**Background**

A consumer brand wants a household robot that sweeps, vacuums and damp-mops, with a docking station that charges it and empties its dust. Its customers are households with pets and little time for floors. The brand has the set made under contract, 50,000 sets a year, and wants to restyle the robot's top without altering the structure beneath.

**Goals**

- Clean hard floors and short-pile carpet, and find its way by day and in the dark.
- Work for 2 hours on a charge at the normal setting; recharge within 4.5 hours.
- Drive at 0.25 m/s or more, with at least 4,500 Pa of suction.
- Hold at least 250 ml of dust and 250 ml of water. Release no water while docked.
- Sweep the foot of a wall while running 10 mm away from it.
- Cross sills 15 mm high and stop at stairs.
- Notice furniture at a push of 5 N or less.
- Empty itself at the station, which stores at least 2.5 litres. Nobody should meet loose dust when disposing of it.

**Constraints**

- Robot: passes under furniture 110 mm high; body no more than 360 mm across, bristles excluded.
- Station: no more than 260 mm wide, 180 mm deep and 350 mm high, including anything that lies on the floor in front of it. It stands free.
- Whole set no more than 5.5 kg without the cord.
- Hair must come off the main brush without tools. Service changes the battery with a screwdriver.
- 230 V mains through the brand's two-core cord, which ends in an IEC 60320 C17 connector. No earth.
- Household safety to IEC 60335-2-2.
- Indoor use at 5 to 40 °C, among dust, hair and damp.

The designer's answer:

## What the brief loads

Each drive wheel carries about 8 N dry and 10.4 N with a full tank, estimates still to be weighed. A 34 mm radius wheel meets a 15 mm sill 28 mm ahead of its axle, so climbing takes 10.4 N × 28 mm = 0.29 N m per wheel. In the station, the lid carries the emptying fan's full suction: 19 kPa × 210 cm² = 400 N.

## Choices that fix the layout

| Question | Chosen | Alternative | Why it loses |
|---|---|---|---|
| Finding the way | Laser scanner in a turret, 97 mm high | Camera under the deck, 79 mm high | Needs light; the 110 mm limit leaves room for the turret |
| Emptying | Port in the rear face | Port in the floor | The belly is 10 mm up, so a useful duct means lifting the wheels on a plate 150 mm long: 158 + 150 = 308 mm, against 180 |
| Wheel travel | Swing arm on one pin | Vertical slide | Would fit, but its guides lie open to the dirt that the tyre lifts |
| Water | Pump | Wick | Keeps wetting the floor at the station |
| Stored dust | Fleece bag | Cup | Has to be tipped out |

The bin and tank form one rear unit that faces the station. Battery, board and fan fill the front half; the wheels stand at the sides. The axle is 6 mm behind centre, which helps to keep the front caster loaded when bin and tank are full.

## Wheels that stay on the floor

Gear case and swing arm are one moulding, pivoted 60 mm ahead of the axle. It drops 26°, or 27 mm at the wheel.

A tension spring (0.7 mm wire, 7 mm outside, 34 turns) has a rate of 79,000 × 0.7⁴ / (8 × 6.3³ × 34) = 0.28 N/mm. Stretched 32 mm it pulls 9 N. At a 38.5 mm lever against 60 mm, that puts 5.8 N on the wheel, about 70% of its dry load. The rest keeps the arm on its upper stop.

| Drive | Motor | Reduction | Output | Torque needed / available |
|---|---|---|---|---|
| Wheel | 4 W, 5,300 rpm | 62.5:1 | 85 rpm, 0.30 m/s | 0.29 / 0.5 N m peak |
| Main brush | 12 W, 8,400 rpm | 7:1 | 1,200 rpm | 0.05 / 0.18 N m peak |
| Side brush | 1.5 W, 5,800 rpm | 38.9:1 | 149 rpm | 0.03 / 0.12 N m peak |

At 0.5 N m the last wheel stage carries 0.5 / 0.018 = 28 N. On 4.3 mm of face in module 0.8, with a form factor of 0.3, the root sees about 27 MPa, where damp nylon yields near 40. Acetal and nylon alternate along every train, so no gear runs on its own material. The axle turns in two oil-filled bushes.

## A brush that follows the floor

The 40 mm roller sits in a deck that pivots 47 mm ahead of it and rests on its own bristles. It sinks 2° (1.6 mm) and rises 6° (4.9 mm). Silicone bellows join the moving deck to the fixed bin.

For hair removal, two thumb latches free the brush guard. The roller then tilts out of a flared square socket.

## Bin, water and filter

The dust chamber is about 97 cm² by 40 mm, less 105 ml for the filter's bay: some 280 ml. The tank's wings (47 cm² × 42 mm) and its tray (125 cm² × 6.5 mm) hold about 280 ml. The pump's inlet ends 1 mm above the tray's floor. Channels that fork twice feed four holes over the cloth.

## Docking without a ramp

Three infrared beams guide the robot backwards. A folded silicone nozzle meets the port, and two sprung contacts, 96 mm apart, meet strips above the bin. The contacts have 5 mm of travel, of which docking uses about 3.5.

A robot that reverses could back off a stair and fall on someone. Besides the four stair sensors in front of and beside the wheels, two more therefore look down behind the tyres, beside the mop plate. They pass an edge 60 mm before the tyres reach it.

Eight ribs, 9 mm deep and 18 mm apart, stiffen the station's lid. Each carries 0.34 N/mm over 133 mm, which gives about 17 MPa; ABS yields near 40.

## Materials and processes at 50,000 sets

One cavity at 40 s a shot makes a year's parts in about 560 hours, so moulding suits nearly everything.

| Pieces | Material | Process | What it asks of the shape |
|---|---|---|---|
| Robot shells, arms, bin, duct | ABS | Injection moulding | 2 mm walls, 0.6° draft, 1.5° on outer skins |
| Station shells, pod, riser | ABS V0 | Injection moulding | A large slide for the docking recess |
| Gears | Acetal, PA6 | Injection moulding | Cored webs, gates clear of running faces |
| Bellows, nozzle, pump seal | Silicone | Compression moulding | Folds that strip off a core |
| Motor mounts | EPDM | Compression moulding | Simple parting |
| Tyres; side brush | TPE; TPU | Moulded over hub; round tufts | Shut-off on the insert |
| Axles, caster stem | C10C steel | Cold heading | Upset collar and knurled end; upset head |
| Bushes | Sintered bronze | Pressing and sintering | Plain cylinder |
| Contacts | Phosphor bronze | Stamping | Constant strip, bent legs |
| Gaskets | Foam | Die cutting | Flat outlines |

The main bought parts are the motors, fans, laser scanner, pump, battery pack, power supply, filter, bag, sensors and cord inlet. One return spring serves bumper, bin catch and contacts, six to a set.

## Leads that move, and mains

The looms run under the deck to sockets round the main board. Each wheel's lead loops near the arm's pivot, where it moves least. The battery lead has two wires per pole. In the station, a fin on the air riser parts mains leads from low-voltage ones, and a sensor keeps the fan off when no bag is fitted.

## Assembly and service

Wheel modules, brush deck, side drive and bin are built aside. The chassis takes caster, sensors, deck, wheels, fan, duct and board, then the bin. The shell arrives with laser and bumper fitted; its leads plug in through two hatches, which the top panel covers.

Battery, roller, guard, side brush and mop plate go in from below. The battery door has two screws. The top panel is a separate piece on peelable tape, so the brand can restyle it alone.

## Check against the brief

| Target | Verdict |
|---|---|
| Floors, darkness | Deck floats and laser needs no light; cleaning to be tested |
| 2 h run | Not shown: 3.0 Ah cells give 43.2 Wh / 19 W = 2.27 h, where 2.6 Ah ones of the same size would stop at 37.4 / 19 = 1.97 h; the 19 W is a guess. The main brush takes 0.05 N m × 126 rad/s = 6.3 W at its shaft and the fan up to 30 W: the fan's normal power must be set and the total measured |
| 4.5 h recharge | 3.0 Ah / 0.8 A = 3.8 h plus the final taper; to be tested |
| 0.25 m/s | Met: 0.30 |
| 4,500 Pa | Fan rated at 5,000; suction at the slot to be tested |
| 250 ml dust, 250 ml water | Met by calculation: about 280 each |
| No water when docked | To be tested: the pump's valves must hold a 60 mm head, 0.6 kPa; the damp cloth stays on the floor, so the pump must stop well before docking |
| Wall at 10 mm | Met on the right only: bristles reach 16 mm past the body's side; the controller must keep walls there |
| 15 mm sill | Not shown: belly and side brush drag (below) |
| Stairs | To be tested both ways: front sensors lead the caster by 18 mm, 60 ms at full speed; rear ones lead the tyres by 60 mm, 200 ms |
| 5 N bump | Missed at the turret, which notices nothing (below). Bumper springs give 1.9 to 3.5 N; friction to be tested |
| Self-emptying, 2.5 l | Bag holds 3 l; emptying to be tested |
| No loose dust | Not shown: the bag in the model has an open 26 × 24 mm mouth; its collar needs a shutter |
| Robot size | Met: 97 mm high, 321 mm across (limits 110 and 360) |
| Station size | Met: 230 × 158 × 316 mm (limits 260 × 180 × 350) |
| Free-standing station | To be tested against the docking push |
| 5.5 kg | 5.0 kg estimated; to be weighed |
| Tool-free hair removal, battery service, restyling | Met: two thumb latches; two screws; separate top panel |
| Mains cord | Met: C18 inlet fits the C17, without earth |
| IEC 60335-2-2, 5 to 40 °C, dust, hair, damp | To be tested |

Weak spots, all open until mended:

- **Sills.** With the caster on a 15 mm step, the belly where the tyre meets it is only 10 + 15 × 28/125 = 13.4 mm up. The sprung wheels have to drag it over, and a narrow sill lets the caster down again before the tyres arrive. The belly then rides 5 mm up and the arm springs slacken by 4 mm, which leaves 28 × 0.28 × 38.5/60 = 5 N on each tyre. With a full tank the robot weighs (2.7 + 0.28) × 9.81 = 29 N, so 19 N slides. At a guessed grip of 0.7 the tyres pull 7 N, against a guessed 0.3 × 19 = 5.7 N of drag: narrow sills are the case to test. The side brush's hub, 4.5 mm up, can catch on them first, and to climb the edge the tyres need a grip of 28/19 = 1.5 unless their lugs hook over it. Hub and belly must be raised, and the lugs' hold worked out, before release.
- **Hard bumps.** The bumper's springs absorb about 0.01 J, while a 2.7 kg robot at 0.3 m/s carries 0.12 J. The controller therefore has to slow it to 0.08 m/s, or 0.009 J, ahead of whatever the laser sees. The laser cannot see low obstacles: for these the bumper still needs a distance sensor, or a softer end to its travel.
- **Turret.** It has no bump switch, so furniture between 79 and 97 mm high can catch it. Its guard must ride on a sprung switch that trips below 5 N, and be given room to move: the panel is now 0.3 mm away and the spinning laser hood 1.2 mm. The guard's stroke, its springs and the wider gaps have still to be worked out.
- **Bellows.** Their lip seals to about 4° of deck lift; beyond that it only covers the mouth. Longer folds must keep it sealed to the full 6°.

To the buyer: the model that follows does not yet have the turret switch, the bag's shutter or the other changes named above, which hold up its release.

design.py (build123d, millimetres) builds the pieces and their assembly, and ends with product, the parts list, where each made piece names the folder of its shop programs. Its other words: bodies: what moves as one, the first standing still; joins: how the copies of a body hold; joints: a tree, each at 0 in the pose drawn; stops: copies that meet at the end of a range; couples: gears, screws, belts and cables; followers: pushed along until they touch; rolls: how it runs on the floor; springs: their two ends; cables: drawn only; order: each copy with the way it comes from, and how far; show: about six seconds of the product at work; along: threaded on before the wire is fixed; bends: pressed aside as the other moves; limbs: a latch, tab or flap that bends as part of its piece; yearly: how many are made in a year; spec: the ratings, loads, sizes and flows of such a product; drives: what moves each axis; tools: tool points with their payload. Part 1 of 5:

FILE: design.py
"""Laser-guided robot vacuum and mop, with its self-emptying tower. x forward, y left, z up."""

from functools import cache
from math import acos, atan2, cos, degrees, dist, hypot, pi, radians, sin, sqrt, tan

from build123d import *


# ---- Mouldings and screws
WALL, RIB = 2, 1.3
DRAFT = 0.6
SKIN_DRAFT = 1.5
SHUT_OFF = 3  # draft where the halves of a mould shut on each other
CORNER_R, EDGE_R, ROOT_R = WALL / 2, 1.5 * WALL, WALL / 4  # inside and outside a corner of two walls, and at the root of a rib or boss
SCREW_D, SCREW_L = 2.6, 8  # thread-forming screw, used throughout
PILOT, CLEAR, BOSS = 2.05, 2.9, 5.6
RIDGE_H = 0.3  # energy directors

# ---- Robot, outside
BODY_R, BUMPER_R = 159.5, 160
FRONT_R, FRONT_X = 157, -4.5  # the wall behind the bumper
BELLY_Z, BUMPER_Z, SKIRT_Z, DECK_Z, TOP_Z, CAP_Z = 10, 18, 20, 74.6, 79, 97
FLOOR_Z, FLANGE_Z, UNDER_DECK_Z = BELLY_Z + WALL, SKIRT_Z + WALL, DECK_Z - WALL
BELLY_R, FLANGE_R = 134, 142
PANEL_R, PANEL_Z = 148, TOP_Z - WALL
STRIP_W, STRIP_DEPTH = 126, 0.8
TURRET_X, TURRET_R, HOOD_R, WELL_R, WELL_Z = 5, 32.6, 29.3, 47, 72
WINDOW_Z = (80.8, 89)
POST_W, POST_FILLET, DISC_D, DISC_T = 3, 2, 60, 0.46
BUTTON_X, BUTTON_W, BUTTON_L, KEY_Y = 91, 17, 41, 11
KEY_ROOT_X, KEY_PEG_X = -25, -29  # from the button's middle
KEY_T, KEY_GAP, SWITCH_H = 1.2, 0.35, 5
BUMPER_END_X, BUMPER_TRAVEL, LIP_R = -7, 4, 139
RUB_Z, RUB_H, RUB_X = 24.3, 6.4, 17.5
GRILLE_ANGLES, GRILLE_Z, GRILLE_SLOTS, GRILLE_SLOT_W = (102.3, 125.7), (45.5, 65), 13, 2
GRILLE_RIB_Z, GRILLE_RIB_SINK = (51.5, 53.5), 0.8  # a sunk rib ties the grille's bars together
CONTACT_Y, CONTACT_T, CONTACT_R = 48, 0.3, 0.6
CHARGE_Z, CHARGE_L, CHARGE_H, CHARGE_LEG = 69.4, 24, 4.6, 4
EYE_W, EYE_Z = 26, (67.6, 74.6)  # rear infrared window
RECEIVER, RECEIVER_AT, BAFFLE_X = (4, 6, 4), (-146, 4), (-154, -143)
SHELL_SCREWS = [(x, s * y) for x, y in ((-62, 112), (114, 53)) for s in (1, -1)]
SHELL_JOINT_Z = 63
PANEL_PEGS = [(-100, 0), (60, 100)]
HATCH_X, HATCH_Y = (58, 106), (33, 64)  # in the deck, over the main board's plugs
WIRE_HOOKS, HOOK_W, HOOK_SPAN, HOOK_Z = [(-92, 46), (-120, 8)], 3, 10, (66.8, 68.2, 71.4)  # over the bin: places, size, and heights of underside, seat and barb

# ---- Bumper springs and sensors
COIL_D, COIL_WIRE, COIL_TURNS, COIL_FREE, COIL_L = 5, 0.4, 12, 22, 17
TAB_X, TAB_Y, TAB_Z, TAB = 122, 68, 71.3, (4, 2, 4)  # the blade: long, thick, and below the spring's axis
BUMPER_POSTS, POST_Z, POST_HEAD_D = [((131, 54), 0.3), ((83, 114), 1)], 68, 10  # place and side play: the rear pair lets the bumper yaw
FLAG_X, FLAG_L, FLAG_Y = 109, 7, 88
BUMP_SCREW_X, BUMP_Z = 93, 67

# ---- Gears: (module, teeth, profile shift)
PINION = (0.5, 12, 0.3)
FIRST_WHEEL, FIRST_PINION = (0.5, 48, -0.3), (0.6, 12, 0.3)
SECOND_WHEEL, SECOND_PINION = (0.6, 50, -0.3), (0.8, 12, 0.3)
AXLE_GEAR, SIDE_GEAR = (0.8, 45, -0.3), (0.8, 28, -0.3)
ROLLER_WHEEL, ROLLER_PINION, ROLLER_GEAR = (0.5, 72, -0.3), (0.8, 24, 0), (0.8, 28, 0)
BACKLASH, GATE_SINK = 0.1, 0.6
GEAR_Z, GEAR_W, GEAR_H = 2.6, 4, 9  # gears stand this far above the case's outer face
CASE_SPLIT, CASE_H, CASE_DRAFT = 9, 13.8, 1.5
PIN_D, PIN_L, PIN_Z = 2, 12, 0.9
MOTOR_D, MOTOR_BOSS, MOTOR_SHAFT, MOTOR_HOLES = 27.7, 10, 2.3, 16  # face of a 360 or 385 motor
MOTOR_SCREW_L = 5
WHEEL_MOTOR_L, ROLLER_MOTOR_L, SIDE_MOTOR_D, SIDE_MOTOR_L = 32.6, 38, 32, 19.5
ENCODER_D, ENCODER_L = MOTOR_D - 3, 6.5

# ---- Drive wheels
WHEEL_D, WHEEL_W, HUB_D, TRACK, LUGS = 68, 17, 58, 226, 20
AXLE_X, AXLE_Z = -6, WHEEL_D / 2  # behind the middle, so that the caster stays loaded when bin and tank are full
ARM_Y = TRACK / 2 + WHEEL_W / 2 + 0.5
ARM_MOTOR, ARM_PIVOT, ARM_POST = (49, 16), (60, -7), (53, 31.5)  # from the axle: forward, up
ARM_STAY = (40, 21)
ARM_EARS = [(-23.2, 0), (36, -16.8), (-2, 23.1)]
ARM_DROP = 26
AXLE_D, AXLE_END_D, AXLE_AF, PIVOT_D, PIVOT_BORE, PIVOT_L = 5, 4.8, 6.5, 4, 4.1, 40
BUSH_D, BUSH_BORE, BUSH_L = 8, 5.04, 5
HOUSING_X, HOUSING_Y, HOUSING_Z = (-39, 68), (100, 140), 71.7
HOUSING_SCREWS = [(-41.2, 112), (65.5, 97.8), (15, 142.2)]
PULL_D, PULL_WIRE, PULL_TURNS, PULL_FREE, PULL_Y, ANCHOR_X = 7, 0.7, 34, 32.5, 131.2, -13
PULL_L = ARM_POST[0] - 1.5 - ANCHOR_X
DROP_SWITCH, DROP_SWITCH_AT, DROP_SWITCH_Z = (12.8, 5.8, 6.5), (34, 94), 22  # under the motor of the dropped arm
DROP_TIP, DROP_TRAVEL = 1.6, 1.4

# ---- Caster
CASTER_X, CASTER_TRAIL, CASTER_D, CASTER_W, CASTER_WELL_D, CASTER_ROOF_Z, CASTER_TOP_Z = 125, 6, 20, 13, 36, 30, 40
STEM_D, STEM_L = 4, 18
FORK_LOW = 3.5  # the legs' ramp runs into the wheel's outline at this height

# ---- Main roller and its floating deck
ROLLER_X, ROLLER_D, CORE_D, CORE_Y = -27, 40, 18, (-77, 81)
ROLLER_Z = ROLLER_D / 2  # the deck rests on its bristles, and its weight may sink it 1.6 into them
TUNNEL_R, TUNNEL_Y, TUNNEL_Z, TUNNEL_FLANGE = 22, 84, 7, (-25, 26)
DECK_PIVOT, DECK_FLOAT, STUB_D = (47, -0.6), (-2, 6), 5  # from the roller's axis
ROLLER_MOTOR = (31, 26)
DECK_SCREWS = [(-24.8, -9), (24.8, -9), (-17.3, 18.3)]
THROAT_W, THROAT_Z, THROAT_END = 40, (25, 39), -55
DRIVE_AF, IDLER_W, ROWS, TUFTS, TUFT_PITCH = 6, 11.8, 4, 21, 7.4
ROLLER_TILT = 8  # the roller swings so far down in its socket, and then pulls out
BEARING, BEARING_Z = (12, 21, 5), -3.5  # 6801
ROLLER_PIN_L, ROLLER_PIN_GRIP = 14, 6.6
GUARD_SLOT_X, GUARD_RIB_Z, GUARD_HOOK_Y, GUARD_HOOK_W, GUARD_LEDGE_X, GUARD_SWING = 18.3, 3.5, 50, 10, 27.5, 15
LATCH_X, LATCH_L, LATCH_W, LATCH_Z, LATCH_BARB, LATCH_TRAVEL = (-28.3, -26.3), 20, 6, (3, 4, 10), 0.8, 1.15

# ---- Side brush
SIDE_AT, SIDE_R, SIDE_ARMS, SIDE_ANGLE = (83, -106), 71, 3, -101
SIDE_Z, SIDE_AF, SIDE_SHAFT_D = 23, 5, 8
SIDE_HUB_D, SIDE_HUB_Z, SIDE_SEAT_Z, SIDE_NECK_D, SIDE_NECK_Z = 22, (4.5, 9.5), 7, 10.4, 13
SIDE_EARS, SIDE_LUGS = [(27, 43.7), (24, 4.3), (-12, 23)], [(-8, 54), (21, 53.5)]  # from the brush's axis

# ---- Fan, duct, battery, board and sensors
FAN_AT, FAN_D, FAN_Z, FAN_INLET, FAN_EAR_Z = (31, 50), 60, (15, 46), 28, 20
FAN_SCREWS, DUCT_SCREWS = [(55, 74), (37, 16)], [(8, 76.5), (52, 22)]
DUCT_Y, DUCT_Z, DUCT_END = (36, 68), (49, 62.7), -59.7
DUCT_COVER_T, DUCT_RIB_X = 1.6, (-56, -36)
DUCT_SEAL_W, DUCT_SEAL_T, FAN_SEAL_T = 5.5, 6, 4.5
BATTERY_X, BATTERY, BATTERY_ROOF_Z, DOOR, DOOR_SCREW_Y = 81.5, (38, 70, 38), 51.5, (44, 100), 45
BATTERY_PLUG_AT, BATTERY_PLUG, DOOR_SINK = (85.5, -24), (8, 16), 2.2
BOARD_X, BOARD_Y, BOARD_Z, BOARD_T = (60, 107, 136), (58, 46), 60, 1.6  # it is wider behind the shell's front screws
BOARD_SCREWS = [(x, s * y) for x, y in ((76, 26), (113, 26)) for s in (1, -1)]
BOARD_RIBS, BOARD_RIB_Y = ((63.6, 1), (63.6, -1), (93, 1), (89, -1)), 47.5  # x and side: each stands clear of the plugs' pins
PLUG_ROWS, PLUG_H, POWER_PLUG_H = (38, 53), 8, 9.8  # mated heights of JST PH and XH
ZH_PITCH, XH_PITCH = 1.5, 2.5  # JST ZH and XH
PLUGS = {"fan": (70, PLUG_ROWS[0]), "rear": (85, PLUG_ROWS[0]), "pump": (97, PLUG_ROWS[0]), "speaker": (102.5, PLUG_ROWS[1]),
         "battery": (71, -PLUG_ROWS[0]), "roller": (84, -PLUG_ROWS[0]), "laser": (96, -PLUG_ROWS[0]), "side brush": (102.5, -PLUG_ROWS[1]),
         **{f"{side} {name}": (x, s * PLUG_ROWS[1]) for side, s in (("left", 1), ("right", -1)) for name, x in (("wheel", 68.5), ("cliff", 82), ("bumper", 93.8))}}
CLIFF, CLIFF_Z = (7, 14, 9), 21.2
CLIFF_R, CLIFF_ANGLE, CLIFF_BESIDE = 142, 15, (27, 144)  # one pair leads the caster, the other runs ahead and outboard of the tyres
CLIFF_BEHIND = (150, 116)  # radius and angle of a third pair, which leads the tyres in reverse
SPEAKER_AT, SPEAKER_D = (80, 67), 23
LASER_Z, LASER_MOTOR_R, LASER_MOTOR_ANGLE, BELT_Z, BELT_D = 63.5, 50, -45, 67.7, 1.5
LASER_PULLEY_R, LASER_PINION_R = 30, 5
LASER_EARS = [(42, 18), (42, 160), (42, 225), (68, LASER_MOTOR_ANGLE)]  # radius, angle
GUARD_EAR_R = 40

# ---- Bin, tank and mop
BIN_R, BIN_WING, BIN_Z = 158.8, (-103, 125), (20.5, 63, 65)
BIN_FRONT, BIN_Y, BIN_KNEE, TRAY_R = -63, 99.5, -88, 141
BIN_STOP, BIN_STOP_Y = 1.2, (92, 96)  # two noses meet the bay's front wall when the bin is home
DUST_Y, DUST_KNEE, DUST_BACK, DUST_WALL = 70, -112, -146, 2.8
SCOOP, SCOOP_ALONG, LID_TAB = (14, 20, 7), 11, 5  # finger scoops beside the lid: out, wide, deep; from the knee; its tabs over them
INLET_FLAP_T, INLET_FLAP_LAP = 0.5, 2.5
RECESS_Y, RECESS_X, PORT, PORT_Z, SHELF_Z = 20, -148, (33, 12.5), 31, (41, 44.5)
FLAP_PEGS_Y, FLAP_PEG_Z, FLAP_ROOT_Z, FLAP_T, FLAP_PAD_T = (-13, 0, 13), 39.4, 37.6, 1.2, 3
LID_HINGE, LID_PIN_D, LID_SKIRT = (-70.5, 61.3), 3, 2.3
OUTLET_Y, OUTLET_Z = (38, 64), (51.5, 59.1)
FILTER, FILTER_R, FILTER_Z = (30, 132, 9), 1.5, 42
PUMP_AT, PUMP_D, PUMP_L, PUMP_PORTS, FILL_AT, FILL_D = (-76.5, 85), 17, 36, 8, (-78, -85), 14
PUMP_Z, PUMP_STUB_D, SLEEVE_HOLE, SLEEVE_Z, TANK_VENTS = 24.5, 3.2, 5, 17, (-106, 100)
DRIPS_Y, CHANNEL_W, CHANNEL_H, BASIN_D = (25, 75), 3, 4.5, 8
FILL_SCOOP = (20, 14, 4)  # the scoop under the plug's tab: from the plug, wide, deep
PAD_W, PAD_Z = 12, (56, 63)  # pump contacts
CATCH_X, CATCH_TRAVEL, CATCH_NOSE, CATCH_RAMP, CATCH_SPRING_Y = (-156.2, -148.3), 3, 2.6, 30, 14.6
TONGUE_Y = 42  # the tray reaches the rim under the port
MOP_R, MOP_FRONT, MOP_Y, MOP_Z, MOP_RIM_Z = 153.5, -59, 122.5, 3, 18.2
SKI, CLOTH_X = ((MOP_FRONT, 8.3), (-73, 1.5)), -75  # the plate's nose leads the cloth over sills
CLOTH_SQUEEZE = 0.2  # the floor presses the cloth in, and flattens a pile that stands 1 further out
MOP_CLIPS, MOP_CLIP, MOP_CATCH_Z, MOP_GAP_Y = [(-94, BIN_Y + 1), (-140, TONGUE_Y)], (6, 1.2, 0.6), 13.5, 48  # clip: wide, thick, barb
MOP_PEG_AT, MOP_PEG_D, MOP_PEG_Z = (-104, 80), 4, 16

# ---- Tower
TOWER_X, TOWER_A, TOWER_B, TOWER_RADII = -258, 79, 115, (900, 250, 58)
FOOT_H, SEAM_Z, RIM_Z, TOWER_H = 1.5, 140, 309, 316
TOWER_WALL, TOWER_DRAFT = 2.4, 0.55
TOWER_FLOOR_Z = FOOT_H + TOWER_WALL
ARCH_X, ARCH_Y, ARCH_Z, ARCH_R = 50, 94, 133, 42
NOZZLE_X, NOZZLE_Z, NECK = 70.5, 25, (66, 22)
BEAD, BEAD_W, BEAD_Z = (76, 31.5), 3.3, 28.4  # the nozzle's sealing bead
PLUNGER_X, PLUNGER, PLUNGER_Z, ROD_D, ROD_Z, PLUNGER_TRAVEL = 76.3, (10, 16.4), 67, 6.5, 11, 5
ROD_CORE_D, ROD_TAIL = 3, 9.5  # the guide rod runs on behind the flange, through a sleeve of the cup
DOCK_CONTACT, DOCK_CONTACT_R = (13, 7, 8), 1.8  # high, wide, legs; its round corners meet the slanting strips
CUP_SCREW_Y, BEACON_Z, BEACON = 10.5, 72, (14, 8)
FEET = [(x, s * 80) for x in (-45, 30) for s in (1, -1)]
RISER_X, RISER_Y, RISER_Z, RISER_SCREW_Y = (15, 30, 45), (-101, 23, 52), 277, 42
RISER_W, RISER_MOUTH_Y, RISER_FOOT_Z = 28, -71.9, 12.6
POD_AT, POD_D, POD_Z, POD_SCREW_R, POD_EAR_R = (-19, 48), (82, 108), (12, 88, 140), 33, 56.2
POD_EAR_ANGLES, POD_SCREW_ANGLES = (50, 228, 320), (90, 210, 330)
SNOUT_X, FIN_Y, FIN_Z = -70.2, (-62, 30), 80  # the pod's exhaust duct, and the riser's wall between mains and low-voltage leads
BLOWER_D, BLOWER_Z, RING_SKIRT = 100, (22, 96, 133), 12
LEDGE_Z, CHAMBER_Y, CHAMBER_Z, CHAMBER_INSET, CHAMBER_WALL = 305, -70, TOWER_H - WALL, 9, 2.8
SEAL_T, SEAL_INSET, SEAL_Z, LID_RIB_H, LID_RIBS_Y = 5, 6.3, 306, 9, range(-45, 90, 18)
GUARD_FILTER, FILTER_SEAT = 62, 60.5  # the foam is squeezed into its frame
BAG_FIN, BAG_FIN_PITCH = (6, 1.4, 12), 14  # fins round the guard filter keep the bag off it: long, thick, high
BAG_SENSOR_AT = (RISER_X[1], 297.2)  # it sees the top of the collar, or else the open chamber
HINGE, HINGE_Y, HINGE_D, EYE_R, LID_OPEN, LID_STOP_Z = (-73, 310.3), (12, 20, 34, 42), 3, 3.2, 95, 305.65
SUPPLY_AT, SUPPLY, SUPPLY_PITCH = (-46, -56), (32, 52, 24), 60
DOCK_BOARD_AT, DOCK_BOARD, DOCK_BOARD_Z = (-7, -45), (42, 96), 12
DOCK_BOARD_SCREWS = [(-15, -42), (16.5, -14), (-15, 42)]
DOCK_PLUGS = {"motor": (10, 40), "mains": (10, 28.5), "supply in": (-12, 27), "supply out": (-16, -30), "contacts": (-4, -43), "beacon": (8, -43.5), "bag": (16, -30)}
INLET_AT, INLET, VENT_Y, VENT_Z, VENTS = (-8, 24), (27.3, 30.8, 19), (16, 56), (18, 56), 9
DOCK_GAP = 31  # from where the robot stands to where it is docked


# ======== Sketches and features ========

O = (0, 0)
ALONG_X = Plane.YZ  # sketch in y and z, heights along +x
TO_RIGHT = Plane.XZ  # sketch in x and z, heights along -y


def polar(r, angle, about=(0, 0)):
    return about[0] + r * cos(radians(angle)), about[1] + r * sin(radians(angle))


def bearing_of(a, b):
    return degrees(atan2(b[1] - a[1], b[0] - a[0]))


def lean(height, taper=DRAFT):
    return abs(height) * tan(radians(taper))


def rect(x0, x1, y0, y1, r=0):
    with BuildSketch() as sketch:
        with Locations(((x0 + x1) / 2, (y0 + y1) / 2)):
            if r:
                RectangleRounded(abs(x1 - x0), abs(y1 - y0), r)
            else:
                Rectangle(abs(x1 - x0), abs(y1 - y0))
    return sketch.face()


def oblong(width, height, at=(0, 0), r=0):
    return rect(at[0] - width / 2, at[0] + width / 2, at[1] - height / 2, at[1] + height / 2, r)


def disc(d, at=(0, 0)):
    with BuildSketch() as sketch:
        with Locations(at):
            Circle(d / 2)
    return sketch.face()


def poly(*points, r=0):
    with BuildSketch() as sketch:
        Polygon(*points, align=None)
        if r:
            fillet(sketch.vertices(), r)
    return sketch.face()


def hexagon(af):
    return poly(*(polar(af / sqrt(3), 60 * k) for k in range(6)))


def shape(first, plus=(), within=(), less=(), r=0):
    """One outline from several, with its corners rounded to r."""
    with BuildSketch() as sketch:
        add([first, *plus])
        for limit in within:
            add(limit, mode=Mode.INTERSECT)
        for gap in less:
            add(gap, mode=Mode.SUBTRACT)
        if r:
            fillet(sketch.vertices(), r)
    return sketch.face()


def eased(outline, r, near):
    """The outline with the corners nearest to these points rounded."""
    with BuildSketch() as sketch:
        add(outline)
        fillet([sketch.vertices().sort_by_distance((*p, 0))[0] for p in near], r)
    return sketch.face()


def grown(outline, by):
    face = Face(outline.outer_wire().offset_2d(by))
    return face if face.normal_at().Z > 0 else -face


def hull(*circles):
    """The outline that a band takes round these (centre, radius) circles."""
    def outermost(angle):
        return max(circles, key=lambda c: c[0][0] * cos(radians(angle)) + c[0][1] * sin(radians(angle)) + c[1])

    touched = [outermost(angle + 0.5) for angle in range(360)]
    ring = [c for c, before in zip(touched, touched[-1:] + touched) if c != before]
    pairs = list(zip(ring, ring[1:] + ring[:1]))
    normals = [bearing_of(a[0], b[0]) - degrees(acos((a[1] - b[1]) / dist(a[0], b[0]))) for a, b in pairs]
    with BuildSketch() as sketch:
        with BuildLine():
            for (a, b), come, go in zip(pairs, normals[-1:] + normals, normals):
                ThreePointArc(*(polar(a[1], come + (go - come) % 360 * k / 2, a[0]) for k in range(3)))
                Line(polar(a[1], go, a[0]), polar(b[1], go, b[0]))
        make_face()
    return sketch.face()


def flipped(outline):
    """The same outline on the other side of the robot."""
    face = outline.mirror(Plane.XZ)
    return face if face.normal_at().Z > 0 else -face


def both(outline):
    return [outline, flipped(outline)]


def prism(outline, z0, z1, taper=None, on=Plane.XY, r=0, root=0):
    """The outline, drawn at z0, extruded to z1 and narrowing on its way. Faces to 3 mm go without draft. r rounds its end; root blends it into the face it stands on."""
    if taper is None:
        taper = DRAFT if abs(z1 - z0) > 3.01 else 0
    way = (0, 0, 1 if z1 > z0 else -1)
    with BuildPart() as part:
        extrude(outline, amount=abs(z1 - z0), dir=way, clean=False)
    solid = part.solid()
    if taper:
        solid = solid.draft([f for f in solid.faces() if abs(f.normal_at().Z) < 0.5], Plane(O, z_dir=way), taper)
    if r:
        solid = solid.fillet(r, solid.faces().sort_by(Axis(O, way))[-1].edges())
    if root:
        ground = Solid.extrude(Face.make_rect(1000, 1000), -Vector(way))
        standing = solid.fuse(ground)
        foot = [edge for edge in standing.edges().filter_by(Plane.XY).filter_by_position(Axis.Z, -0.01, 0.01) if edge.center().length < 500]
        solid = standing.fillet(root, foot).cut(ground).solid()
    return solid.moved(on.offset(z0).location)


def pad(outlines, z0, z1, taper=None, on=Plane.XY, mode=Mode.ADD, r=0, root=0):
    add([prism(o, z0, z1, taper, on, r, root) for o in (outlines if isinstance(outlines, list) else [outlines])], mode=mode)


def pocket(outlines, z0, z1, taper=None, on=Plane.XY, r=0, root=0):
    pad(outlines, z0, z1, taper, on, Mode.SUBTRACT, r, root)


def holes(points, d, z0, z1, on=Plane.XY):
    pocket([disc(d, p) for p in points], z0, z1, 0, on)


def bosses(points, z0, z1, depth=None):
    """Screw bosses from z0 to z1, cored from their free end."""
    pad([disc(BOSS + 2 * lean(z1 - z0), p) for p in points], z0, z1, DRAFT, root=ROOT_R)
    holes(points, PILOT, z1, z0 if depth is None else z1 + depth * (1 if z0 > z1 else -1))


def ridge(path, z, way, on=Plane.XY):
    """The energy director of an ultrasonic weld, along this outline. It is drawn as moulded, and melts into the seam."""
    return prism(shape(grown(path, RIDGE_H), less=[grown(path, -RIDGE_H)]), z, z + way * RIDGE_H, 40, on)


def turned(*profile, arc=360, start=0, blend=()):
    """A body of revolution about z, from (radius, height) points; blend numbers those that are rounded."""
    section = eased(poly(*profile), CORNER_R, [profile[k] for k in blend]) if blend else poly(*profile)
    with BuildPart() as part:
        revolve(Plane.XZ.rotated((0, 0, start)) * section, Axis.Z, arc)
    return part.solid()


def lead_in(d, z, way, at=O, c=0.4):
    """Chamfers the mouth of a bore that starts at z and runs that way."""
    add(Pos(*at) * turned((0, z), (d / 2 + c, z), (d / 2, z + way * c), (0, z + way * c)), mode=Mode.SUBTRACT)


def skin_r(z, r=BODY_R, z0=SKIRT_Z):
    return r - lean(z - z0, SKIN_DRAFT)


# ======== Gear trains ========


def centres(a, b):
    return a[0] * (a[1] + b[1]) / 2


def tip_r(gear):
    return gear[0] * (gear[1] / 2 + 1 + gear[2])


def third_corner(a, to_a, b, to_b, side):
    span = dist(a, b)
    return polar(to_a, bearing_of(a, b) + side * degrees(acos((to_a**2 + span**2 - to_b**2) / (2 * to_a * span))), a)


def meshed(gear, at, angle, mate, mate_at):
    """The angle at which the mate's teeth stand in this gear's gaps."""
    line = bearing_of(at, mate_at)
    return line + 180 - 180 / mate[1] + (line - angle) * gear[1] / mate[1]


@cache
def teeth(gear):
    """Involute spur outline, pressure angle 20 degrees, with a tooth on +x."""
    module, count, shift = gear
    base, root, tip = module * count / 2 * cos(radians(20)), module * (count / 2 - 1.25 + shift), tip_r(gear)
    half = (pi / 2 + 2 * shift * tan(radians(20)) - BACKLASH / 2 / module) / count + tan(radians(20)) - radians(20)
    start = max(base, root)
    flank = [(r, degrees(half - tan(acos(base / r)) + acos(base / r))) for r in (start, (start + tip) / 2, tip)]
    edges = []
    for k in range(count):
        rising, falling = ([polar(r, 360 * k / count + way * a) for r, a in flank] for way in (-1, 1))
        foot, heel, next_foot = (polar(root, 360 * j / count + way * flank[0][1]) for j, way in ((k, -1), (k, 1), (k + 1, -1)))
        edges += [Edge.make_three_point_arc(*rising), Edge.make_line(rising[2], falling[2]), Edge.make_three_point_arc(*falling), Edge.make_line(heel, next_foot)]
        if root < base:
            edges += [Edge.make_line(foot, rising[0]), Edge.make_line(falling[0], heel)]
    return Face(Wire(edges))


ARM_SECOND = (centres(AXLE_GEAR, SECOND_PINION), 0)
ARM_FIRST = third_corner(ARM_SECOND, centres(SECOND_WHEEL, FIRST_PINION), ARM_MOTOR, centres(FIRST_WHEEL, PINION), -1)
SIDE_SECOND = polar(centres(SIDE_GEAR, SECOND_PINION), 65)
SIDE_FIRST = polar(centres(SECOND_WHEEL, FIRST_PINION), 55, SIDE_SECOND)
SIDE_MOTOR = polar(centres(FIRST_WHEEL, PINION), 143, SIDE_FIRST)
ROLLER_MIDDLE = third_corner(O, centres(ROLLER_GEAR, ROLLER_PINION), ROLLER_MOTOR, centres(ROLLER_WHEEL, PINION), 1)
LASER_MOTOR = polar(LASER_MOTOR_R, LASER_MOTOR_ANGLE)


def train(output, angle, second_at, first_at, motor_at):
    """Angles of the second gear, the first gear and the motor's pinion."""
    second = meshed(output, O, angle, SECOND_PINION, second_at)
    first = meshed(SECOND_WHEEL, second_at, second, FIRST_PINION, first_at)
    return second, first, meshed(FIRST_WHEEL, first_at, first, PINION, motor_at)


def motor_screws(motor_at, gear_at):
    return [polar(MOTOR_HOLES / 2, bearing_of(motor_at, gear_at) + turn, motor_at) for turn in (90, -90)]


def gear_room(gears, motor_at, gear_at):
    return hull(*((at, tip_r(gear) + 0.8) for at, gear in gears), (motor_at, 8.5), *((p, 3.2) for p in motor_screws(motor_at, gear_at)))


def case_outline(room, ears):
    return shape(grown(room, 1.8), plus=[disc(BOSS + 0.2, p) for p in ears])


def gear_case(room, ears, pins):
    """The deep half of a gearbox: wall, screw ears, thrust rings and blind seats for the gear pins."""
    pad(case_outline(room, ears), 0, CASE_SPLIT, CASE_DRAFT)
    pocket(room, CASE_SPLIT, WALL, CASE_DRAFT, r=CORNER_R)
    pad([disc(5, p) for p in pins], WALL, GEAR_Z - 0.1)
    pocket([disc(PILOT + 0.12, p) for p in ears], CASE_SPLIT, WALL, 1)
    holes(pins, PIN_D - 0.03, GEAR_Z, PIN_Z)


def gear_cover(room, ears, pins):
    """The shallow half. Its blind seats carry the other ends of the gear pins, and shut them in."""
    pad(case_outline(room, ears), CASE_SPLIT, CASE_SPLIT + WALL, CASE_DRAFT)
    pad(grown(room, 1.6), CASE_SPLIT + WALL, CASE_H, CASE_DRAFT)
    pocket(room, CASE_SPLIT, CASE_H - WALL, CASE_DRAFT)
    pocket([disc(5.3, p) for p in ears], CASE_H, CASE_SPLIT + WALL, CASE_DRAFT)
    holes(ears, CLEAR, CASE_SPLIT, CASE_H)
    holes(pins, PIN_D + 0.06, CASE_H - WALL, PIN_Z + PIN_L + 0.05)


def motor_seat(motor_at, gear_at, z0):
    holes([motor_at], MOTOR_BOSS + 0.1, z0, z0 + WALL)
    holes(motor_screws(motor_at, gear_at), 2.8, z0, z0 + WALL)


def cored_wheel(gear, z0, z1, hub_d):
    """A toothed wheel, cored from the z0 side down to a web."""
    pad(teeth(gear), z0, z1, 0)
    pocket(shape(disc(2 * tip_r(gear) - 4.5 * gear[0] - 3.4), less=[disc(hub_d)]), z0, (z0 + z1) / 2)


def make_pinion():
    with BuildPart() as part:
        pad(teeth(PINION), 0, GEAR_W + 0.3, 0)
        holes([O], MOTOR_SHAFT - 0.08, 0, GEAR_H)
        lead_in(MOTOR_SHAFT - 0.08, 0, 1, c=0.3)
        lead_in(MOTOR_SHAFT - 0.08, GEAR_W + 0.3, -1, c=0.3)
    return part.part


def make_first_gear():
    with BuildPart() as part:
        cored_wheel(FIRST_WHEEL, 0, GEAR_W, 6)
        pad(teeth(FIRST_PINION), GEAR_W, GEAR_H, 0)
        holes([O], PIN_D + 0.12, 0, GEAR_H)
    return part.part


def idler(wheel, pinion):
    """A compound gear with its pinion below its wheel."""
    cored_wheel(wheel, GEAR_H - 0.3, GEAR_H - 0.3 - GEAR_W, 6)
    pad(disc(6), GEAR_H - 0.3, GEAR_H)
    pad(teeth(pinion), 0, GEAR_H - 0.3 - GEAR_W, 0)
    holes([O], PIN_D + 0.12, 0, GEAR_H)


def make_second_gear():
    with BuildPart() as part:
        idler(SECOND_WHEEL, SECOND_PINION)
    return part.part


def make_roller_idler():
    with BuildPart() as part:
        idler(ROLLER_WHEEL, ROLLER_PINION)
        pocket(shape(disc(13.6), less=[disc(6)]), 0, 3)
    return part.part


def make_axle_gear():
    with BuildPart() as part:
        cored_wheel(AXLE_GEAR, GEAR_W + 0.3, 0, 12)
        pocket(hexagon(AXLE_AF - 0.06), 0, GEAR_H, 0)
    return part.part


def make_side_gear():
    """Output gear with its hollow shaft and the square that drives the brush."""
    shoulder, end = SIDE_NECK_Z - SIDE_Z - GEAR_Z, SIDE_SEAT_Z + WALL - SIDE_Z - GEAR_Z
    with BuildPart() as part:
        cored_wheel(SIDE_GEAR, GEAR_W + 0.3, 0, SIDE_SHAFT_D)
        pad(disc(SIDE_SHAFT_D), 0, shoulder, 0.5)
        pad(oblong(SIDE_AF, SIDE_AF), shoulder, end)
        pocket(disc(4.4), GEAR_W + 0.3, end + 9)
        holes([O], PILOT, end, end + 7.5)
    return part.part


def make_roller_gear():
    """Output gear whose journal runs in the ball bearing. Its socket flares, so that the roller's square can tilt out."""
    r, shoulder = BEARING[0] / 2 + 0.03, BEARING_Z + BEARING[2] - GEAR_Z
    with BuildPart() as part:
        cored_wheel(ROLLER_GEAR, GEAR_W + 0.3, 0, 7)
        add(turned((0, 0), (7, 0), (7, shoulder), (r, shoulder), (r, -6.2), (r - 0.4, -6.6), (0, -6.6)))
        pocket(oblong(DRIVE_AF + 0.25, DRIVE_AF + 0.25, O, 1), -3, 0)
        pocket(oblong(DRIVE_AF + 1.7, DRIVE_AF + 1.7, O, 1.5), -6.6, -2.4, ROLLER_TILT + 3)
        holes([O], 2.2, GEAR_W + 0.3, GEAR_W + 0.3 - GATE_SINK)  # sinks the gate's stub
    return part.part


# ======== Chassis, shell, panel and bumper ========


@cache
def body_outline():
    """The skirt: full round behind, a notch at each side, and set back behind the bumper."""
    notch = [polar(BODY_R, 95), (-7.5, 153), (1, 153), polar(FRONT_R, 83, (FRONT_X, 0))]
    other = [(x, -y) for x, y in notch]
    with BuildSketch() as sketch:
        with BuildLine():
            ThreePointArc(notch[0], (-BODY_R, 0), other[0])
            Polyline(*other)
            ThreePointArc(other[-1], (FRONT_X + FRONT_R, 0), notch[-1])
            Polyline(*notch)
        make_face()
        fillet(sketch.vertices(), 8)
    return sketch.face()


@cache
def bay_outline():
    """Plan of the bin, before its back is rounded."""
    half = [(BIN_FRONT, BIN_Y), (BIN_KNEE, BIN_Y), BIN_WING, (-200, BIN_WING[1])]
    return poly(*half, *((x, -y) for x, y in reversed(half)))


@cache
def housing_outline():
    return shape(rect(*HOUSING_X, *HOUSING_Y), within=[disc(2 * FRONT_R - 5.6, (FRONT_X, 0))], r=4)


def cliff_places():
    """The front pair, the side pair and the rear pair, each with its x pointing out of the robot."""
    return [*(Rot(0, 0, s * CLIFF_ANGLE) * Pos(CLIFF_R, 0) for s in (1, -1)), *(Pos(CLIFF_BESIDE[0], s * CLIFF_BESIDE[1]) * Rot(0, 0, s * 90) for s in (1, -1)),
            *(Rot(0, 0, s * CLIFF_BEHIND[1]) * Pos(CLIFF_BEHIND[0], 0) for s in (1, -1))]


def cliff_outlines(wider, longer):
    return [place * oblong(CLIFF[0] + wider, CLIFF[1] + longer) for place in cliff_places()]


def mirrored(points):
    return [(x, s * y) for s in (1, -1) for x, y in points]


def shifted(points, by):
    return [(x + by[0], y + by[1]) for x, y in points]


def chassis_openings():
    """Cut from above: the back of the bin bay, and the hole for the side brush."""
    bay = shape(grown(bay_outline(), 0.7), less=[rect(BIN_KNEE, 0, -130, 130)])
    return [prism(opening, FLANGE_Z + 1, BELLY_Z - 1) for opening in (bay, disc(SIDE_NECK_D + 4, SIDE_AT))]


def throat_arch():
    """Through the bay's front wall, wider at its foot."""
    return prism(oblong(9, THROAT_W + 18, (BIN_FRONT + 2.3, 0)), BELLY_Z - 1, 54, SHUT_OFF)


def make_chassis():
    deck_pivot_x = ROLLER_X + DECK_PIVOT[0]
    well = oblong(BATTERY[0] + 1.2, BATTERY[1] + 2, (BATTERY_X, 0), 1.6)
    door = oblong(DOOR[0] + 0.4, DOOR[1] + 0.4, (BATTERY_X, 0), 4)
    door_screws = mirrored([(BATTERY_X, DOOR_SCREW_Y)])
    wheel_screws, wheel_well, pivot_x = shifted(HOUSING_SCREWS, (AXLE_X, 0)), Pos(AXLE_X, 0) * housing_outline(), AXLE_X + ARM_PIVOT[0]
    bay = grown(bay_outline(), 0.8)
    bay_wall = shape(eased(grown(bay, 3), EDGE_R, mirrored([(BIN_KNEE, BIN_Y)])), within=[disc(2 * BODY_R - 11)], less=[bay])
    board_ribs = [rect(x - 1, x + 1, side * (BATTERY[1] / 2 + 1.2), side * BOARD_RIB_Y) for x, side in BOARD_RIBS]
    ribbed_well = eased(shape(grown(well, WALL), plus=board_ribs), CORNER_R, [(x + s, side * (BATTERY[1] / 2 + 1 + WALL)) for x, side in BOARD_RIBS for s in (1, -1)])
    floor_ribs = shape(rect(9.6 - RIB / 2, 9.6 + RIB / 2, -78, 8), plus=[rect(32 - RIB / 2, 32 + RIB / 2, -78, 8), *(rect(9.6, 63, y - RIB / 2, y + RIB / 2) for y in (-72, -44, -16))], r=ROOT_R)
    with BuildPart() as part:
        # what stands on the floor
        pad(both(wheel_well), FLOOR_Z, FLANGE_Z, root=CORNER_R)
        pad(bay_wall, FLOOR_Z, UNDER_DECK_Z - 0.3, root=0.75)
        pad(ribbed_well, FLOOR_Z + WALL, BATTERY_ROOF_Z + WALL, root=ROOT_R)
        pad(board_ribs, FLOOR_Z + WALL, BOARD_Z)  # take the push of the plugs
        pad(grown(door, WALL), FLOOR_Z, FLOOR_Z + WALL, root=ROOT_R)
        pad(disc(CASTER_WELL_D + 2 * WALL, (CASTER_X, 0)), FLOOR_Z, CASTER_ROOF_Z + WALL, r=EDGE_R, root=CORNER_R)
        pad(disc(8.4, (CASTER_X, 0)), CASTER_ROOF_Z + WALL, CASTER_TOP_Z, root=CORNER_R)
        pad([disc(11, p) for p in SHELL_SCREWS], FLOOR_Z, SHELL_JOINT_Z, root=CORNER_R)
        pad([disc(9.6, p) for p in mirrored(wheel_screws[:2])], FLOOR_Z, FLANGE_Z, root=CORNER_R)
        pad([disc(8.4, p) for p in BOARD_SCREWS[2:]], FLOOR_Z, BOARD_Z, root=CORNER_R)
        pad([disc(BOSS + 0.2, p) for p in shifted(SIDE_LUGS, SIDE_AT)], FLOOR_Z, SIDE_Z, root=ROOT_R)
        pad([disc(8.4, p) for p in DUCT_SCREWS], FLOOR_Z, DUCT_Z[0], root=ROOT_R)
        pad(both(oblong(9.6, 4, (deck_pivot_x, 91.2))), FLOOR_Z, FLANGE_Z, root=ROOT_R)
        pad(cliff_outlines(3.4, 3.4), BELLY_Z + 1, FLANGE_Z)
        pad(both(oblong(DROP_SWITCH[0] + 3.2, DROP_SWITCH[1] + 3.2, DROP_SWITCH_AT)), FLOOR_Z, DROP_SWITCH_Z + 3, root=ROOT_R)
        pad([disc(14, p) for p in door_screws], FLOOR_Z, FLOOR_Z + DOOR_SINK + WALL, root=ROOT_R)
        pad(both(rect(pivot_x - 1.3, pivot_x + 1.5, HOUSING_Y[0] - 3.2, HOUSING_Y[0] + 1)), FLOOR_Z, FLANGE_Z)
        pad(both(rect(pivot_x - 1, pivot_x + 1.2, HOUSING_Y[0] - 2.9, HOUSING_Y[0] - 0.5)), FLANGE_Z, AXLE_Z + ARM_PIVOT[1] + 2)  # shuts in the arm's pivot pin on the inboard side
        pad(disc(SPEAKER_D + 3, SPEAKER_AT), FLOOR_Z, FLOOR_Z + 3, root=ROOT_R)
        pad(floor_ribs, FLOOR_Z, FLOOR_Z + 8, root=ROOT_R)
        pad(both(hull((SHELL_SCREWS[2], RIB / 2 + 0.2), ((102, 36), RIB / 2 + 0.2))), FLOOR_Z, FLOOR_Z + 24, root=ROOT_R)
        add(turned((0, BELLY_Z), (BELLY_R - 0.5, BELLY_Z + 0.5), (FLANGE_R - 0.5, SKIRT_Z + 0.5), (170, SKIRT_Z + 0.5), (170, 90), (0, 90)), mode=Mode.INTERSECT)
        # the pan and its flange
        add(turned((0, BELLY_Z), (BELLY_R, BELLY_Z), (FLANGE_R, SKIRT_Z), (FLANGE_R + 1, SKIRT_Z), (FLANGE_R + 1, FLANGE_Z), (FLANGE_R - 1, FLANGE_Z), (BELLY_R - 1, FLOOR_Z), (0, FLOOR_Z), blend=(2, 6)))
        pad(shape(grown(body_outline(), -WALL - 0.3), less=[disc(2 * FLANGE_R + 1)]), SKIRT_Z, FLANGE_Z)
        pad(cliff_outlines(0, 3.4), FLANGE_Z, FLANGE_Z + 3)
        pad(both(rect(pivot_x - 2, pivot_x + 1, HOUSING_Y[1] + 0.3, HOUSING_Y[1] + 2.1)), FLANGE_Z, AXLE_Z + ARM_PIVOT[1] + 2)  # shuts in the arm's pivot pin on the outboard side
        # wells, open from below
        pocket(both(grown(wheel_well, -WALL - 0.1)), BELLY_Z - 1, FLANGE_Z + 1)
        pocket(door, BELLY_Z, FLOOR_Z)
        pocket(well, FLOOR_Z, BATTERY_ROOF_Z, r=CORNER_R)
        pocket(disc(CASTER_WELL_D, (CASTER_X, 0)), BELLY_Z, CASTER_ROOF_Z, r=CORNER_R)
        pocket([disc(7.4, p) for p in SHELL_SCREWS], BELLY_Z, SHELL_JOINT_Z - WALL)
        pocket([disc(6.2, p) for p in mirrored(wheel_screws)], BELLY_Z, SKIRT_Z)
        pocket([disc(5, p) for p in BOARD_SCREWS[2:]], BELLY_Z, BOARD_Z - 9.5)
        pocket([disc(5, p) for p in DUCT_SCREWS], BELLY_Z, DUCT_Z[0] - 9.5)
        pocket([disc(8.8, p) for p in door_screws], FLOOR_Z, FLOOR_Z + DOOR_SINK)
        pocket(cliff_outlines(0.3, 0.3), FLANGE_Z + 3, CLIFF_Z)
        pocket(cliff_outlines(-2, -2), BELLY_Z, CLIFF_Z)
        pocket([rect(BIN_FRONT + 4.1, 3, -HOUSING_Y[0] + 0.3, 91, 3), *both(oblong(14, GUARD_HOOK_W + 4, (0, GUARD_HOOK_Y), 2))], BELLY_Z, FLOOR_Z + CORNER_R)
        # bin bay: the floor stays as a ledge at each side
        pocket(rect(BIN_KNEE - 1, BIN_FRONT + 0.7, -BIN_Y + 7, BIN_Y - 7), BELLY_Z, FLOOR_Z + ROOT_R)
        add([*chassis_openings(), throat_arch()], mode=Mode.SUBTRACT)
        pocket(rect(BIN_FRONT, BIN_FRONT + 5, DUCT_Y[0] - 4.2, DUCT_Y[1] + 4.2), UNDER_DECK_Z, DUCT_Z[0] - 3.9)
        pocket(oblong(6, PAD_W + 0.4, (BIN_FRONT + 2.5, PUMP_AT[1])), UNDER_DECK_Z, PAD_Z[0])
        # seats, bosses and holes
        pocket([hull(((deck_pivot_x, ROLLER_Z + DECK_PIVOT[1]), STUB_D / 2 + 0.1), ((deck_pivot_x, 40), STUB_D / 2 + 0.4))], -94, 94, 0, TO_RIGHT)
        pocket(both(oblong(DROP_SWITCH[0] + 0.1, DROP_SWITCH[1] + 0.1, DROP_SWITCH_AT)), DROP_SWITCH_Z + 3, DROP_SWITCH_Z)
        pocket(both(oblong(DROP_SWITCH[0] - 1.6, DROP_SWITCH[1] - 1, DROP_SWITCH_AT, 0.8)), DROP_SWITCH_Z, FLOOR_Z, r=ROOT_R)
        pocket(disc(SPEAKER_D + 0.1, SPEAKER_AT), FLOOR_Z, FLOOR_Z + 3)
        holes([polar(4.2 * ring, 360 * k / count, SPEAKER_AT) for ring, count in enumerate((1, 6, 12)) for k in range(count)], 2.6, BELLY_Z, FLOOR_Z)
        bosses(FAN_SCREWS, FLOOR_Z, FAN_EAR_Z)
        holes(shifted(SIDE_LUGS, SIDE_AT), PILOT, SIDE_Z, SIDE_Z - 6.6)
        bosses(BOARD_SCREWS[:2], BATTERY_ROOF_Z + WALL, BOARD_Z, 7.5)
        pad([disc(BOSS, p) for p in door_screws], FLOOR_Z + DOOR_SINK + WALL, FLOOR_Z + DOOR_SINK + 9, root=ROOT_R)
        holes(door_screws, PILOT, FLOOR_Z + DOOR_SINK, FLOOR_Z + DOOR_SINK + 7.5)
        holes(BOARD_SCREWS[2:], PILOT, BOARD_Z, BOARD_Z - 7.5)
        holes(DUCT_SCREWS, PILOT, DUCT_Z[0], DUCT_Z[0] - 7.5)
        holes(SHELL_SCREWS, CLEAR, SHELL_JOINT_Z - WALL, SHELL_JOINT_Z)
        holes(mirrored(wheel_screws), CLEAR, BELLY_Z, FLANGE_Z)
        holes([(CASTER_X, 0)], STEM_D + 0.15, CASTER_ROOF_Z, CASTER_TOP_Z)
        pocket(grown(oblong(*BATTERY_PLUG, BATTERY_PLUG_AT, 1), 0.05), BATTERY_ROOF_Z, BATTERY_ROOF_Z + WALL)
    return part.part


@cache
def shell_room():
    with BuildPart() as part:
        pad(grown(body_outline(), -WALL), SKIRT_Z, PANEL_Z, SKIN_DRAFT)
        add(turned((0, UNDER_DECK_Z), (149.8, UNDER_DECK_Z), (154.2, PANEL_Z + 0.5), (0, PANEL_Z + 0.5)), mode=Mode.SUBTRACT)
        pocket(rect(-25, 200, -200, 200), TOP_Z, UNDER_DECK_Z, 5)
        fillet(part.edges().filter_by_position(Axis.Z, UNDER_DECK_Z - 0.01, UNDER_DECK_Z + 0.01).filter_by(lambda edge: edge.bounding_box().max.X > -20), CORNER_R)
    return part.solid()


def bin_opening():
    return prism(shape(grown(bay_outline(), 0.9), less=[disc(2 * BODY_R - 12)]), SKIRT_Z - 1, BIN_Z[2] + 0.4)


def grille_slots(wide):
    """Slots at 45 degrees, evenly spaced round the rim and cut off at the edges of their field."""
    width, height = radians(GRILLE_ANGLES[1] - GRILLE_ANGLES[0]) * BODY_R, GRILLE_Z[1] - GRILLE_Z[0]
    pitch, slots = (width + height - 9) / (GRILLE_SLOTS - 1), []
    for k in range(GRILLE_SLOTS):
        foot = 4.5 - height + k * pitch
        ends = [(polar(skin_r(GRILLE_Z[0]), GRILLE_ANGLES[1] - degrees(s / BODY_R))[0], GRILLE_Z[0] + s - foot) for s in (max(foot, 0), min(foot + height, width))]
        slots.append(hull(*((end, wide / 2) for end in ends)))
    return slots


def charge_place(side):
    """Middle of a charging strip's face, with its z pointing out of the shell."""
    r = skin_r(CHARGE_Z) + 0.75
    angle = 180 - side * degrees(atan2(CONTACT_Y, sqrt(r**2 - CONTACT_Y**2)))
    return Plane((*polar(r, angle), CHARGE_Z), x_dir=(*polar(1, angle + 90), 0), z_dir=(*polar(1, angle), 0))


def rear_windows():
    """The infrared window, and two slots for the legs of each charging strip."""
    slots = [oblong(CHARGE_L + 0.6, 1, (s * (CONTACT_Y - 0.4), CHARGE_Z + up * (CHARGE_H / 2 - CONTACT_T + 0.62))) for s in (1, -1) for up in (1, -1)]
    return [rect(-EYE_W / 2, EYE_W / 2, *EYE_Z, 1), *slots]


def hook_windows():
    """Through the deck, down to the seat and the barb of each wire hook."""
    return [prism(rect(x - HOOK_W / 2 - 1, x + HOOK_W / 2 + 1, y - HOOK_SPAN / 2, y + HOOK_SPAN / 2 + over), DECK_Z, z, SHUT_OFF) for x, y in WIRE_HOOKS for over, z in ((0, HOOK_Z[1]), (2.3, HOOK_Z[2]))]

def make_upper_shell(slot_w=GRILLE_SLOT_W):
    turret = (TURRET_X, 0)
    spring_pockets = both(rect(TAB_X - COIL_L, TAB_X + 0.3, TAB_Y - 3, TAB_Y + 3))  # they hold the springs until the bumper's blades come down
    blade_slots = both(rect(TAB_X - BUMPER_TRAVEL - 0.3, TAB_X + TAB[0] + 0.3, TAB_Y - TAB[1] / 2 - 0.6, TAB_Y + TAB[1] / 2 + 0.6))
    post_slots = [slot for at, play in BUMPER_POSTS for slot in both(rect(at[0] - BOSS / 2 - BUMPER_TRAVEL, at[0] + BOSS / 2, at[1] - BOSS / 2 - play, at[1] + BOSS / 2 + play, BOSS / 2 - 0.1))]
    grille_rib = turned((0, GRILLE_RIB_Z[0]), *((skin_r(z) - GRILLE_RIB_SINK, z) for z in GRILLE_RIB_Z), (0, GRILLE_RIB_Z[1]))
    with BuildPart() as part:
        pad(body_outline(), SKIRT_Z, TOP_Z, SKIN_DRAFT)
        fillet(part.edges().group_by(Axis.Z)[-1].sort_by(Axis.X)[0], 2)
        add(turned((0, DECK_Z), (149, DECK_Z), (153.5, TOP_Z + 0.5), (0, TOP_Z + 0.5), blend=[1]), mode=Mode.SUBTRACT)
        pocket(poly((-21, -200), (200, -200), (200, 200), (-21, 200)), TOP_Z + 1, DECK_Z, 55)
        add([shell_room(), bin_opening()], mode=Mode.SUBTRACT)
        for way in (1, -1):
            add([prism(slot, way * 122, way * 165, 0, TO_RIGHT) - grille_rib for slot in grille_slots(slot_w)], mode=Mode.SUBTRACT)
        for window in rear_windows():
            add(prism(window, -165, -140, 0, ALONG_X) - turned((0, 0), (154.3, 0), (154.3, 90), (0, 90)), mode=Mode.SUBTRACT)
        # under the panel
        pad(disc(2 * WELL_R + 2 * WALL, turret), UNDER_DECK_Z, WELL_Z - WALL)
        pocket(disc(2 * WELL_R, turret), DECK_Z, WELL_Z)
        pocket(disc(2 * HOOD_R + 2, turret), WELL_Z, WELL_Z - WALL)
        pad([grown(shape(spring, plus=[slot]), 1.6) for spring, slot in zip(spring_pockets, blade_slots)], UNDER_DECK_Z, TAB_Z - 4.8, root=ROOT_R)
        pocket(spring_pockets, DECK_Z, TAB_Z - 3.2)
        pocket(blade_slots, DECK_Z, TAB_Z - 4.8)
        pad([grown(slot, 1.8) for slot in post_slots], UNDER_DECK_Z, POST_Z + 0.2)
        pocket(post_slots, POST_Z + 0.2, DECK_Z + 0.1, -DRAFT)
        pocket(both(rect(*HATCH_X, *HATCH_Y, 6)), DECK_Z, UNDER_DECK_Z)
        add(prism(rect(*BAFFLE_X, -0.75, 0.75), TOP_Z, UNDER_DECK_Z - RECEIVER[2] - 0.3) & shell_room())  # each docking receiver sees one side only
        pad(both(rect(-120, BIN_FRONT - 3, 77, 78.4)), UNDER_DECK_Z, BIN_Z[2] + 0.3, root=ROOT_R)
        pad([rect(*DUCT_RIB_X, y, y + RIB) for y in (DUCT_Y[0] + 0.5, DUCT_Y[1] - 0.5 - RIB)], UNDER_DECK_Z, DUCT_Z[1] + DUCT_COVER_T + 0.1, root=ROOT_R)  # hold the duct down when the brush deck rises against it
        pad([oblong(HOOK_W, HOOK_SPAN + 2 * RIB, p) for p in WIRE_HOOKS], UNDER_DECK_Z, HOOK_Z[0])  # hold the rear leads clear of the bin
        add(hook_windows(), mode=Mode.SUBTRACT)
        bosses(SHELL_SCREWS, UNDER_DECK_Z, SHELL_JOINT_Z)
        bosses(mirrored([(BUMP_SCREW_X, FLAG_Y)]), UNDER_DECK_Z, BUMP_Z, 6.8)
        bosses([polar(r, a, turret) for r, a in LASER_EARS[:3]], WELL_Z - WALL, LASER_Z + WALL, 7.2 - 1.5)
        bosses([polar(*LASER_EARS[3], turret)], UNDER_DECK_Z, LASER_Z + WALL)
        holes([polar(r, a, turret) for r, a in LASER_EARS[:3]], PILOT, LASER_Z, DECK_Z)
        guard_screws = [polar(GUARD_EAR_R, 90 * k, turret) for k in range(4)]
        pad([disc(BOSS, p) for p in guard_screws], WELL_Z - WALL, LASER_Z + WALL + 0.3, root=ROOT_R)
        holes(guard_screws, PILOT, LASER_Z, DECK_Z)
        pocket(both(rect(FLAG_X - BUMPER_TRAVEL - 0.3, FLAG_X + FLAG_L + 0.3, FLAG_Y - 1.8, FLAG_Y + 1.8)), DECK_Z, UNDER_DECK_Z)
        pocket(shape(oblong(BUTTON_W + 5, BUTTON_L + 5, (BUTTON_X, 0), 8), plus=both(rect(BUTTON_X + KEY_ROOT_X, BUTTON_X, KEY_Y - 2.5, KEY_Y + 2.5))), DECK_Z, UNDER_DECK_Z)
        holes([*PANEL_PEGS, (BUTTON_X + KEY_PEG_X, -KEY_Y)], 3.1, DECK_Z, UNDER_DECK_Z)
        pocket(oblong(3.1, 3.9, (BUTTON_X + KEY_PEG_X, KEY_Y), 1.5), DECK_Z, UNDER_DECK_Z)
    return part.part


def make_top_panel():
    turret, strip_z = (TURRET_X, 0), TOP_Z - STRIP_DEPTH
    key = oblong(BUTTON_W + 0.5, BUTTON_L + 0.5, (BUTTON_X, 0), 8)
    with BuildPart() as part:
        add(turned((0, PANEL_Z), (PANEL_R, PANEL_Z), (PANEL_R, TOP_Z - 0.8), (PANEL_R - 0.8, TOP_Z), (0, TOP_Z)))
        pocket(shape(disc(STRIP_W, turret), plus=[rect(TURRET_X, 170, -STRIP_W / 2, STRIP_W / 2)]), TOP_Z, strip_z, 68)
        pad(disc(2 * TURRET_R + 8.4, turret), strip_z, WINDOW_Z[0] - 0.5, 55)  # collar
        pad(grown(key, 1.3), strip_z, TOP_Z - 0.1, 30)  # bezel
        pocket([disc(2 * TURRET_R + 0.6, turret), key], PANEL_Z, WINDOW_Z[0])
        pad(shape(disc(2 * PANEL_R), within=[rect(-170, BUMPER_END_X - BUMPER_TRAVEL - 1, -170, 170)], less=[disc(2 * PANEL_R - 2 * RIB)]), PANEL_Z, DECK_Z, DRAFT)  # closes the groove behind the bumper
        # glue ribs and pegs
        pad([shape(disc(2 * r + 2.4, at), less=[disc(2 * r, at)]) for r, at in ((131, O), (WELL_R + 4, turret))], PANEL_Z, DECK_Z)
        pad(both(rect(-90, 75, 89.4, 90.6)) + [rect(-131.5, -46.5, -0.6, 0.6)], PANEL_Z, DECK_Z)
        pad([disc(3, p) for p in PANEL_PEGS], PANEL_Z, UNDER_DECK_Z)
        pad(both(oblong(1.2, 5, (BUTTON_X + KEY_PEG_X, KEY_Y))), PANEL_Z, DECK_Z + KEY_T)  # keep the button's pegs down
    return part.part


def make_button():
    """Start and home keys in one oval cap, on two flexures that peg into the deck."""
    top = TOP_Z - 0.2
    with BuildPart() as part:
        pad(oblong(BUTTON_W, BUTTON_L, O, 7.8), DECK_Z, top)
        chamfer(part.edges().group_by(Axis.Z)[-1], 0.4)
        pad(shape(oblong(BUTTON_W + 3, BUTTON_L + 3, O, 8), plus=[*both(rect(KEY_PEG_X, 0, KEY_Y - 1.5, KEY_Y + 1.5)), *both(disc(6, (KEY_PEG_X, KEY_Y)))]), DECK_Z, DECK_Z + KEY_T)
        pocket(oblong(BUTTON_W - 3.4, BUTTON_L - 3.4, O, 6), DECK_Z, top - 1.8)
        pocket(both(disc(9, (0, KEY_Y))), top, top - 0.3, 75)
        pad(both(disc(3, (0, KEY_Y))), top - 1.8, BOARD_Z + BOARD_T + SWITCH_H + KEY_GAP)
        pad(both(disc(3.14, (KEY_PEG_X, KEY_Y))), DECK_Z, UNDER_DECK_Z + 0.5)
        pad(both(disc(3.14, (KEY_PEG_X, KEY_Y))), UNDER_DECK_Z + 0.5, UNDER_DECK_Z, 30)
    return part.part


def guard_windows():
    """Four windows with round corners, between four posts."""
    with BuildPart() as part:
        pad(rect(POST_W / 2 - 0.3, 40, *WINDOW_Z, POST_FILLET + 0.4), 36, POST_W / 2, DRAFT, TO_RIGHT)
        fillet(part.faces().sort_by(Axis.Y)[-1].edges(), POST_FILLET - 0.2)
        mirror(about=Plane.YZ)
        mirror(about=Plane.XZ)
    return part.solids()


def guard_room():
    return prism(disc(2 * TURRET_R - 4.2), WELL_Z, CAP_Z - 2.4, r=CORNER_R)


def make_turret_guard():
    ears = [polar(GUARD_EAR_R, 90 * k) for k in range(4)]
    with BuildPart() as part:
        pad(disc(2 * TURRET_R), WELL_Z, CAP_Z)
        fillet(part.edges().group_by(Axis.Z)[-1], 0.8)
        pad([hull((p, 4), (polar(TURRET_R - 4, 90 * k), 6)) for k, p in enumerate(ears)], WELL_Z, WELL_Z + WALL)
        add([guard_room(), *guard_windows()], mode=Mode.SUBTRACT)
        pocket(disc(DISC_D + 0.3), CAP_Z, CAP_Z - DISC_T)
        holes(ears, CLEAR, WELL_Z, DECK_Z)
    return part.part


def make_turret_disc():
    with BuildPart() as part:
        pad(disc(DISC_D), 0, DISC_T)
    return part.part


def make_laser_hood():
    with BuildPart() as part:
        pad(disc(2 * HOOD_R), WELL_Z + 1, CAP_Z - 4)
        pocket(disc(2 * HOOD_R - 3.2), WELL_Z + 1, CAP_Z - 5.6, r=CORNER_R)
        pocket(hood_windows(), -10, -35, 0, TO_RIGHT)
    return part.part


def hood_windows():
    return [oblong(d, 7, (x, sum(WINDOW_Z) / 2), 3) for x, d in ((-12, 8), (11, 11))]


def bumper_r(z):
    return skin_r(z, BUMPER_R, BUMPER_Z)


def bumper_end():
    return prism(rect(-200, BUMPER_END_X + 1.2, -200, 200), BUMPER_Z - 1, TOP_Z + 1, 1)


def bumper_posts():
    return mirrored([at for at, _ in BUMPER_POSTS])
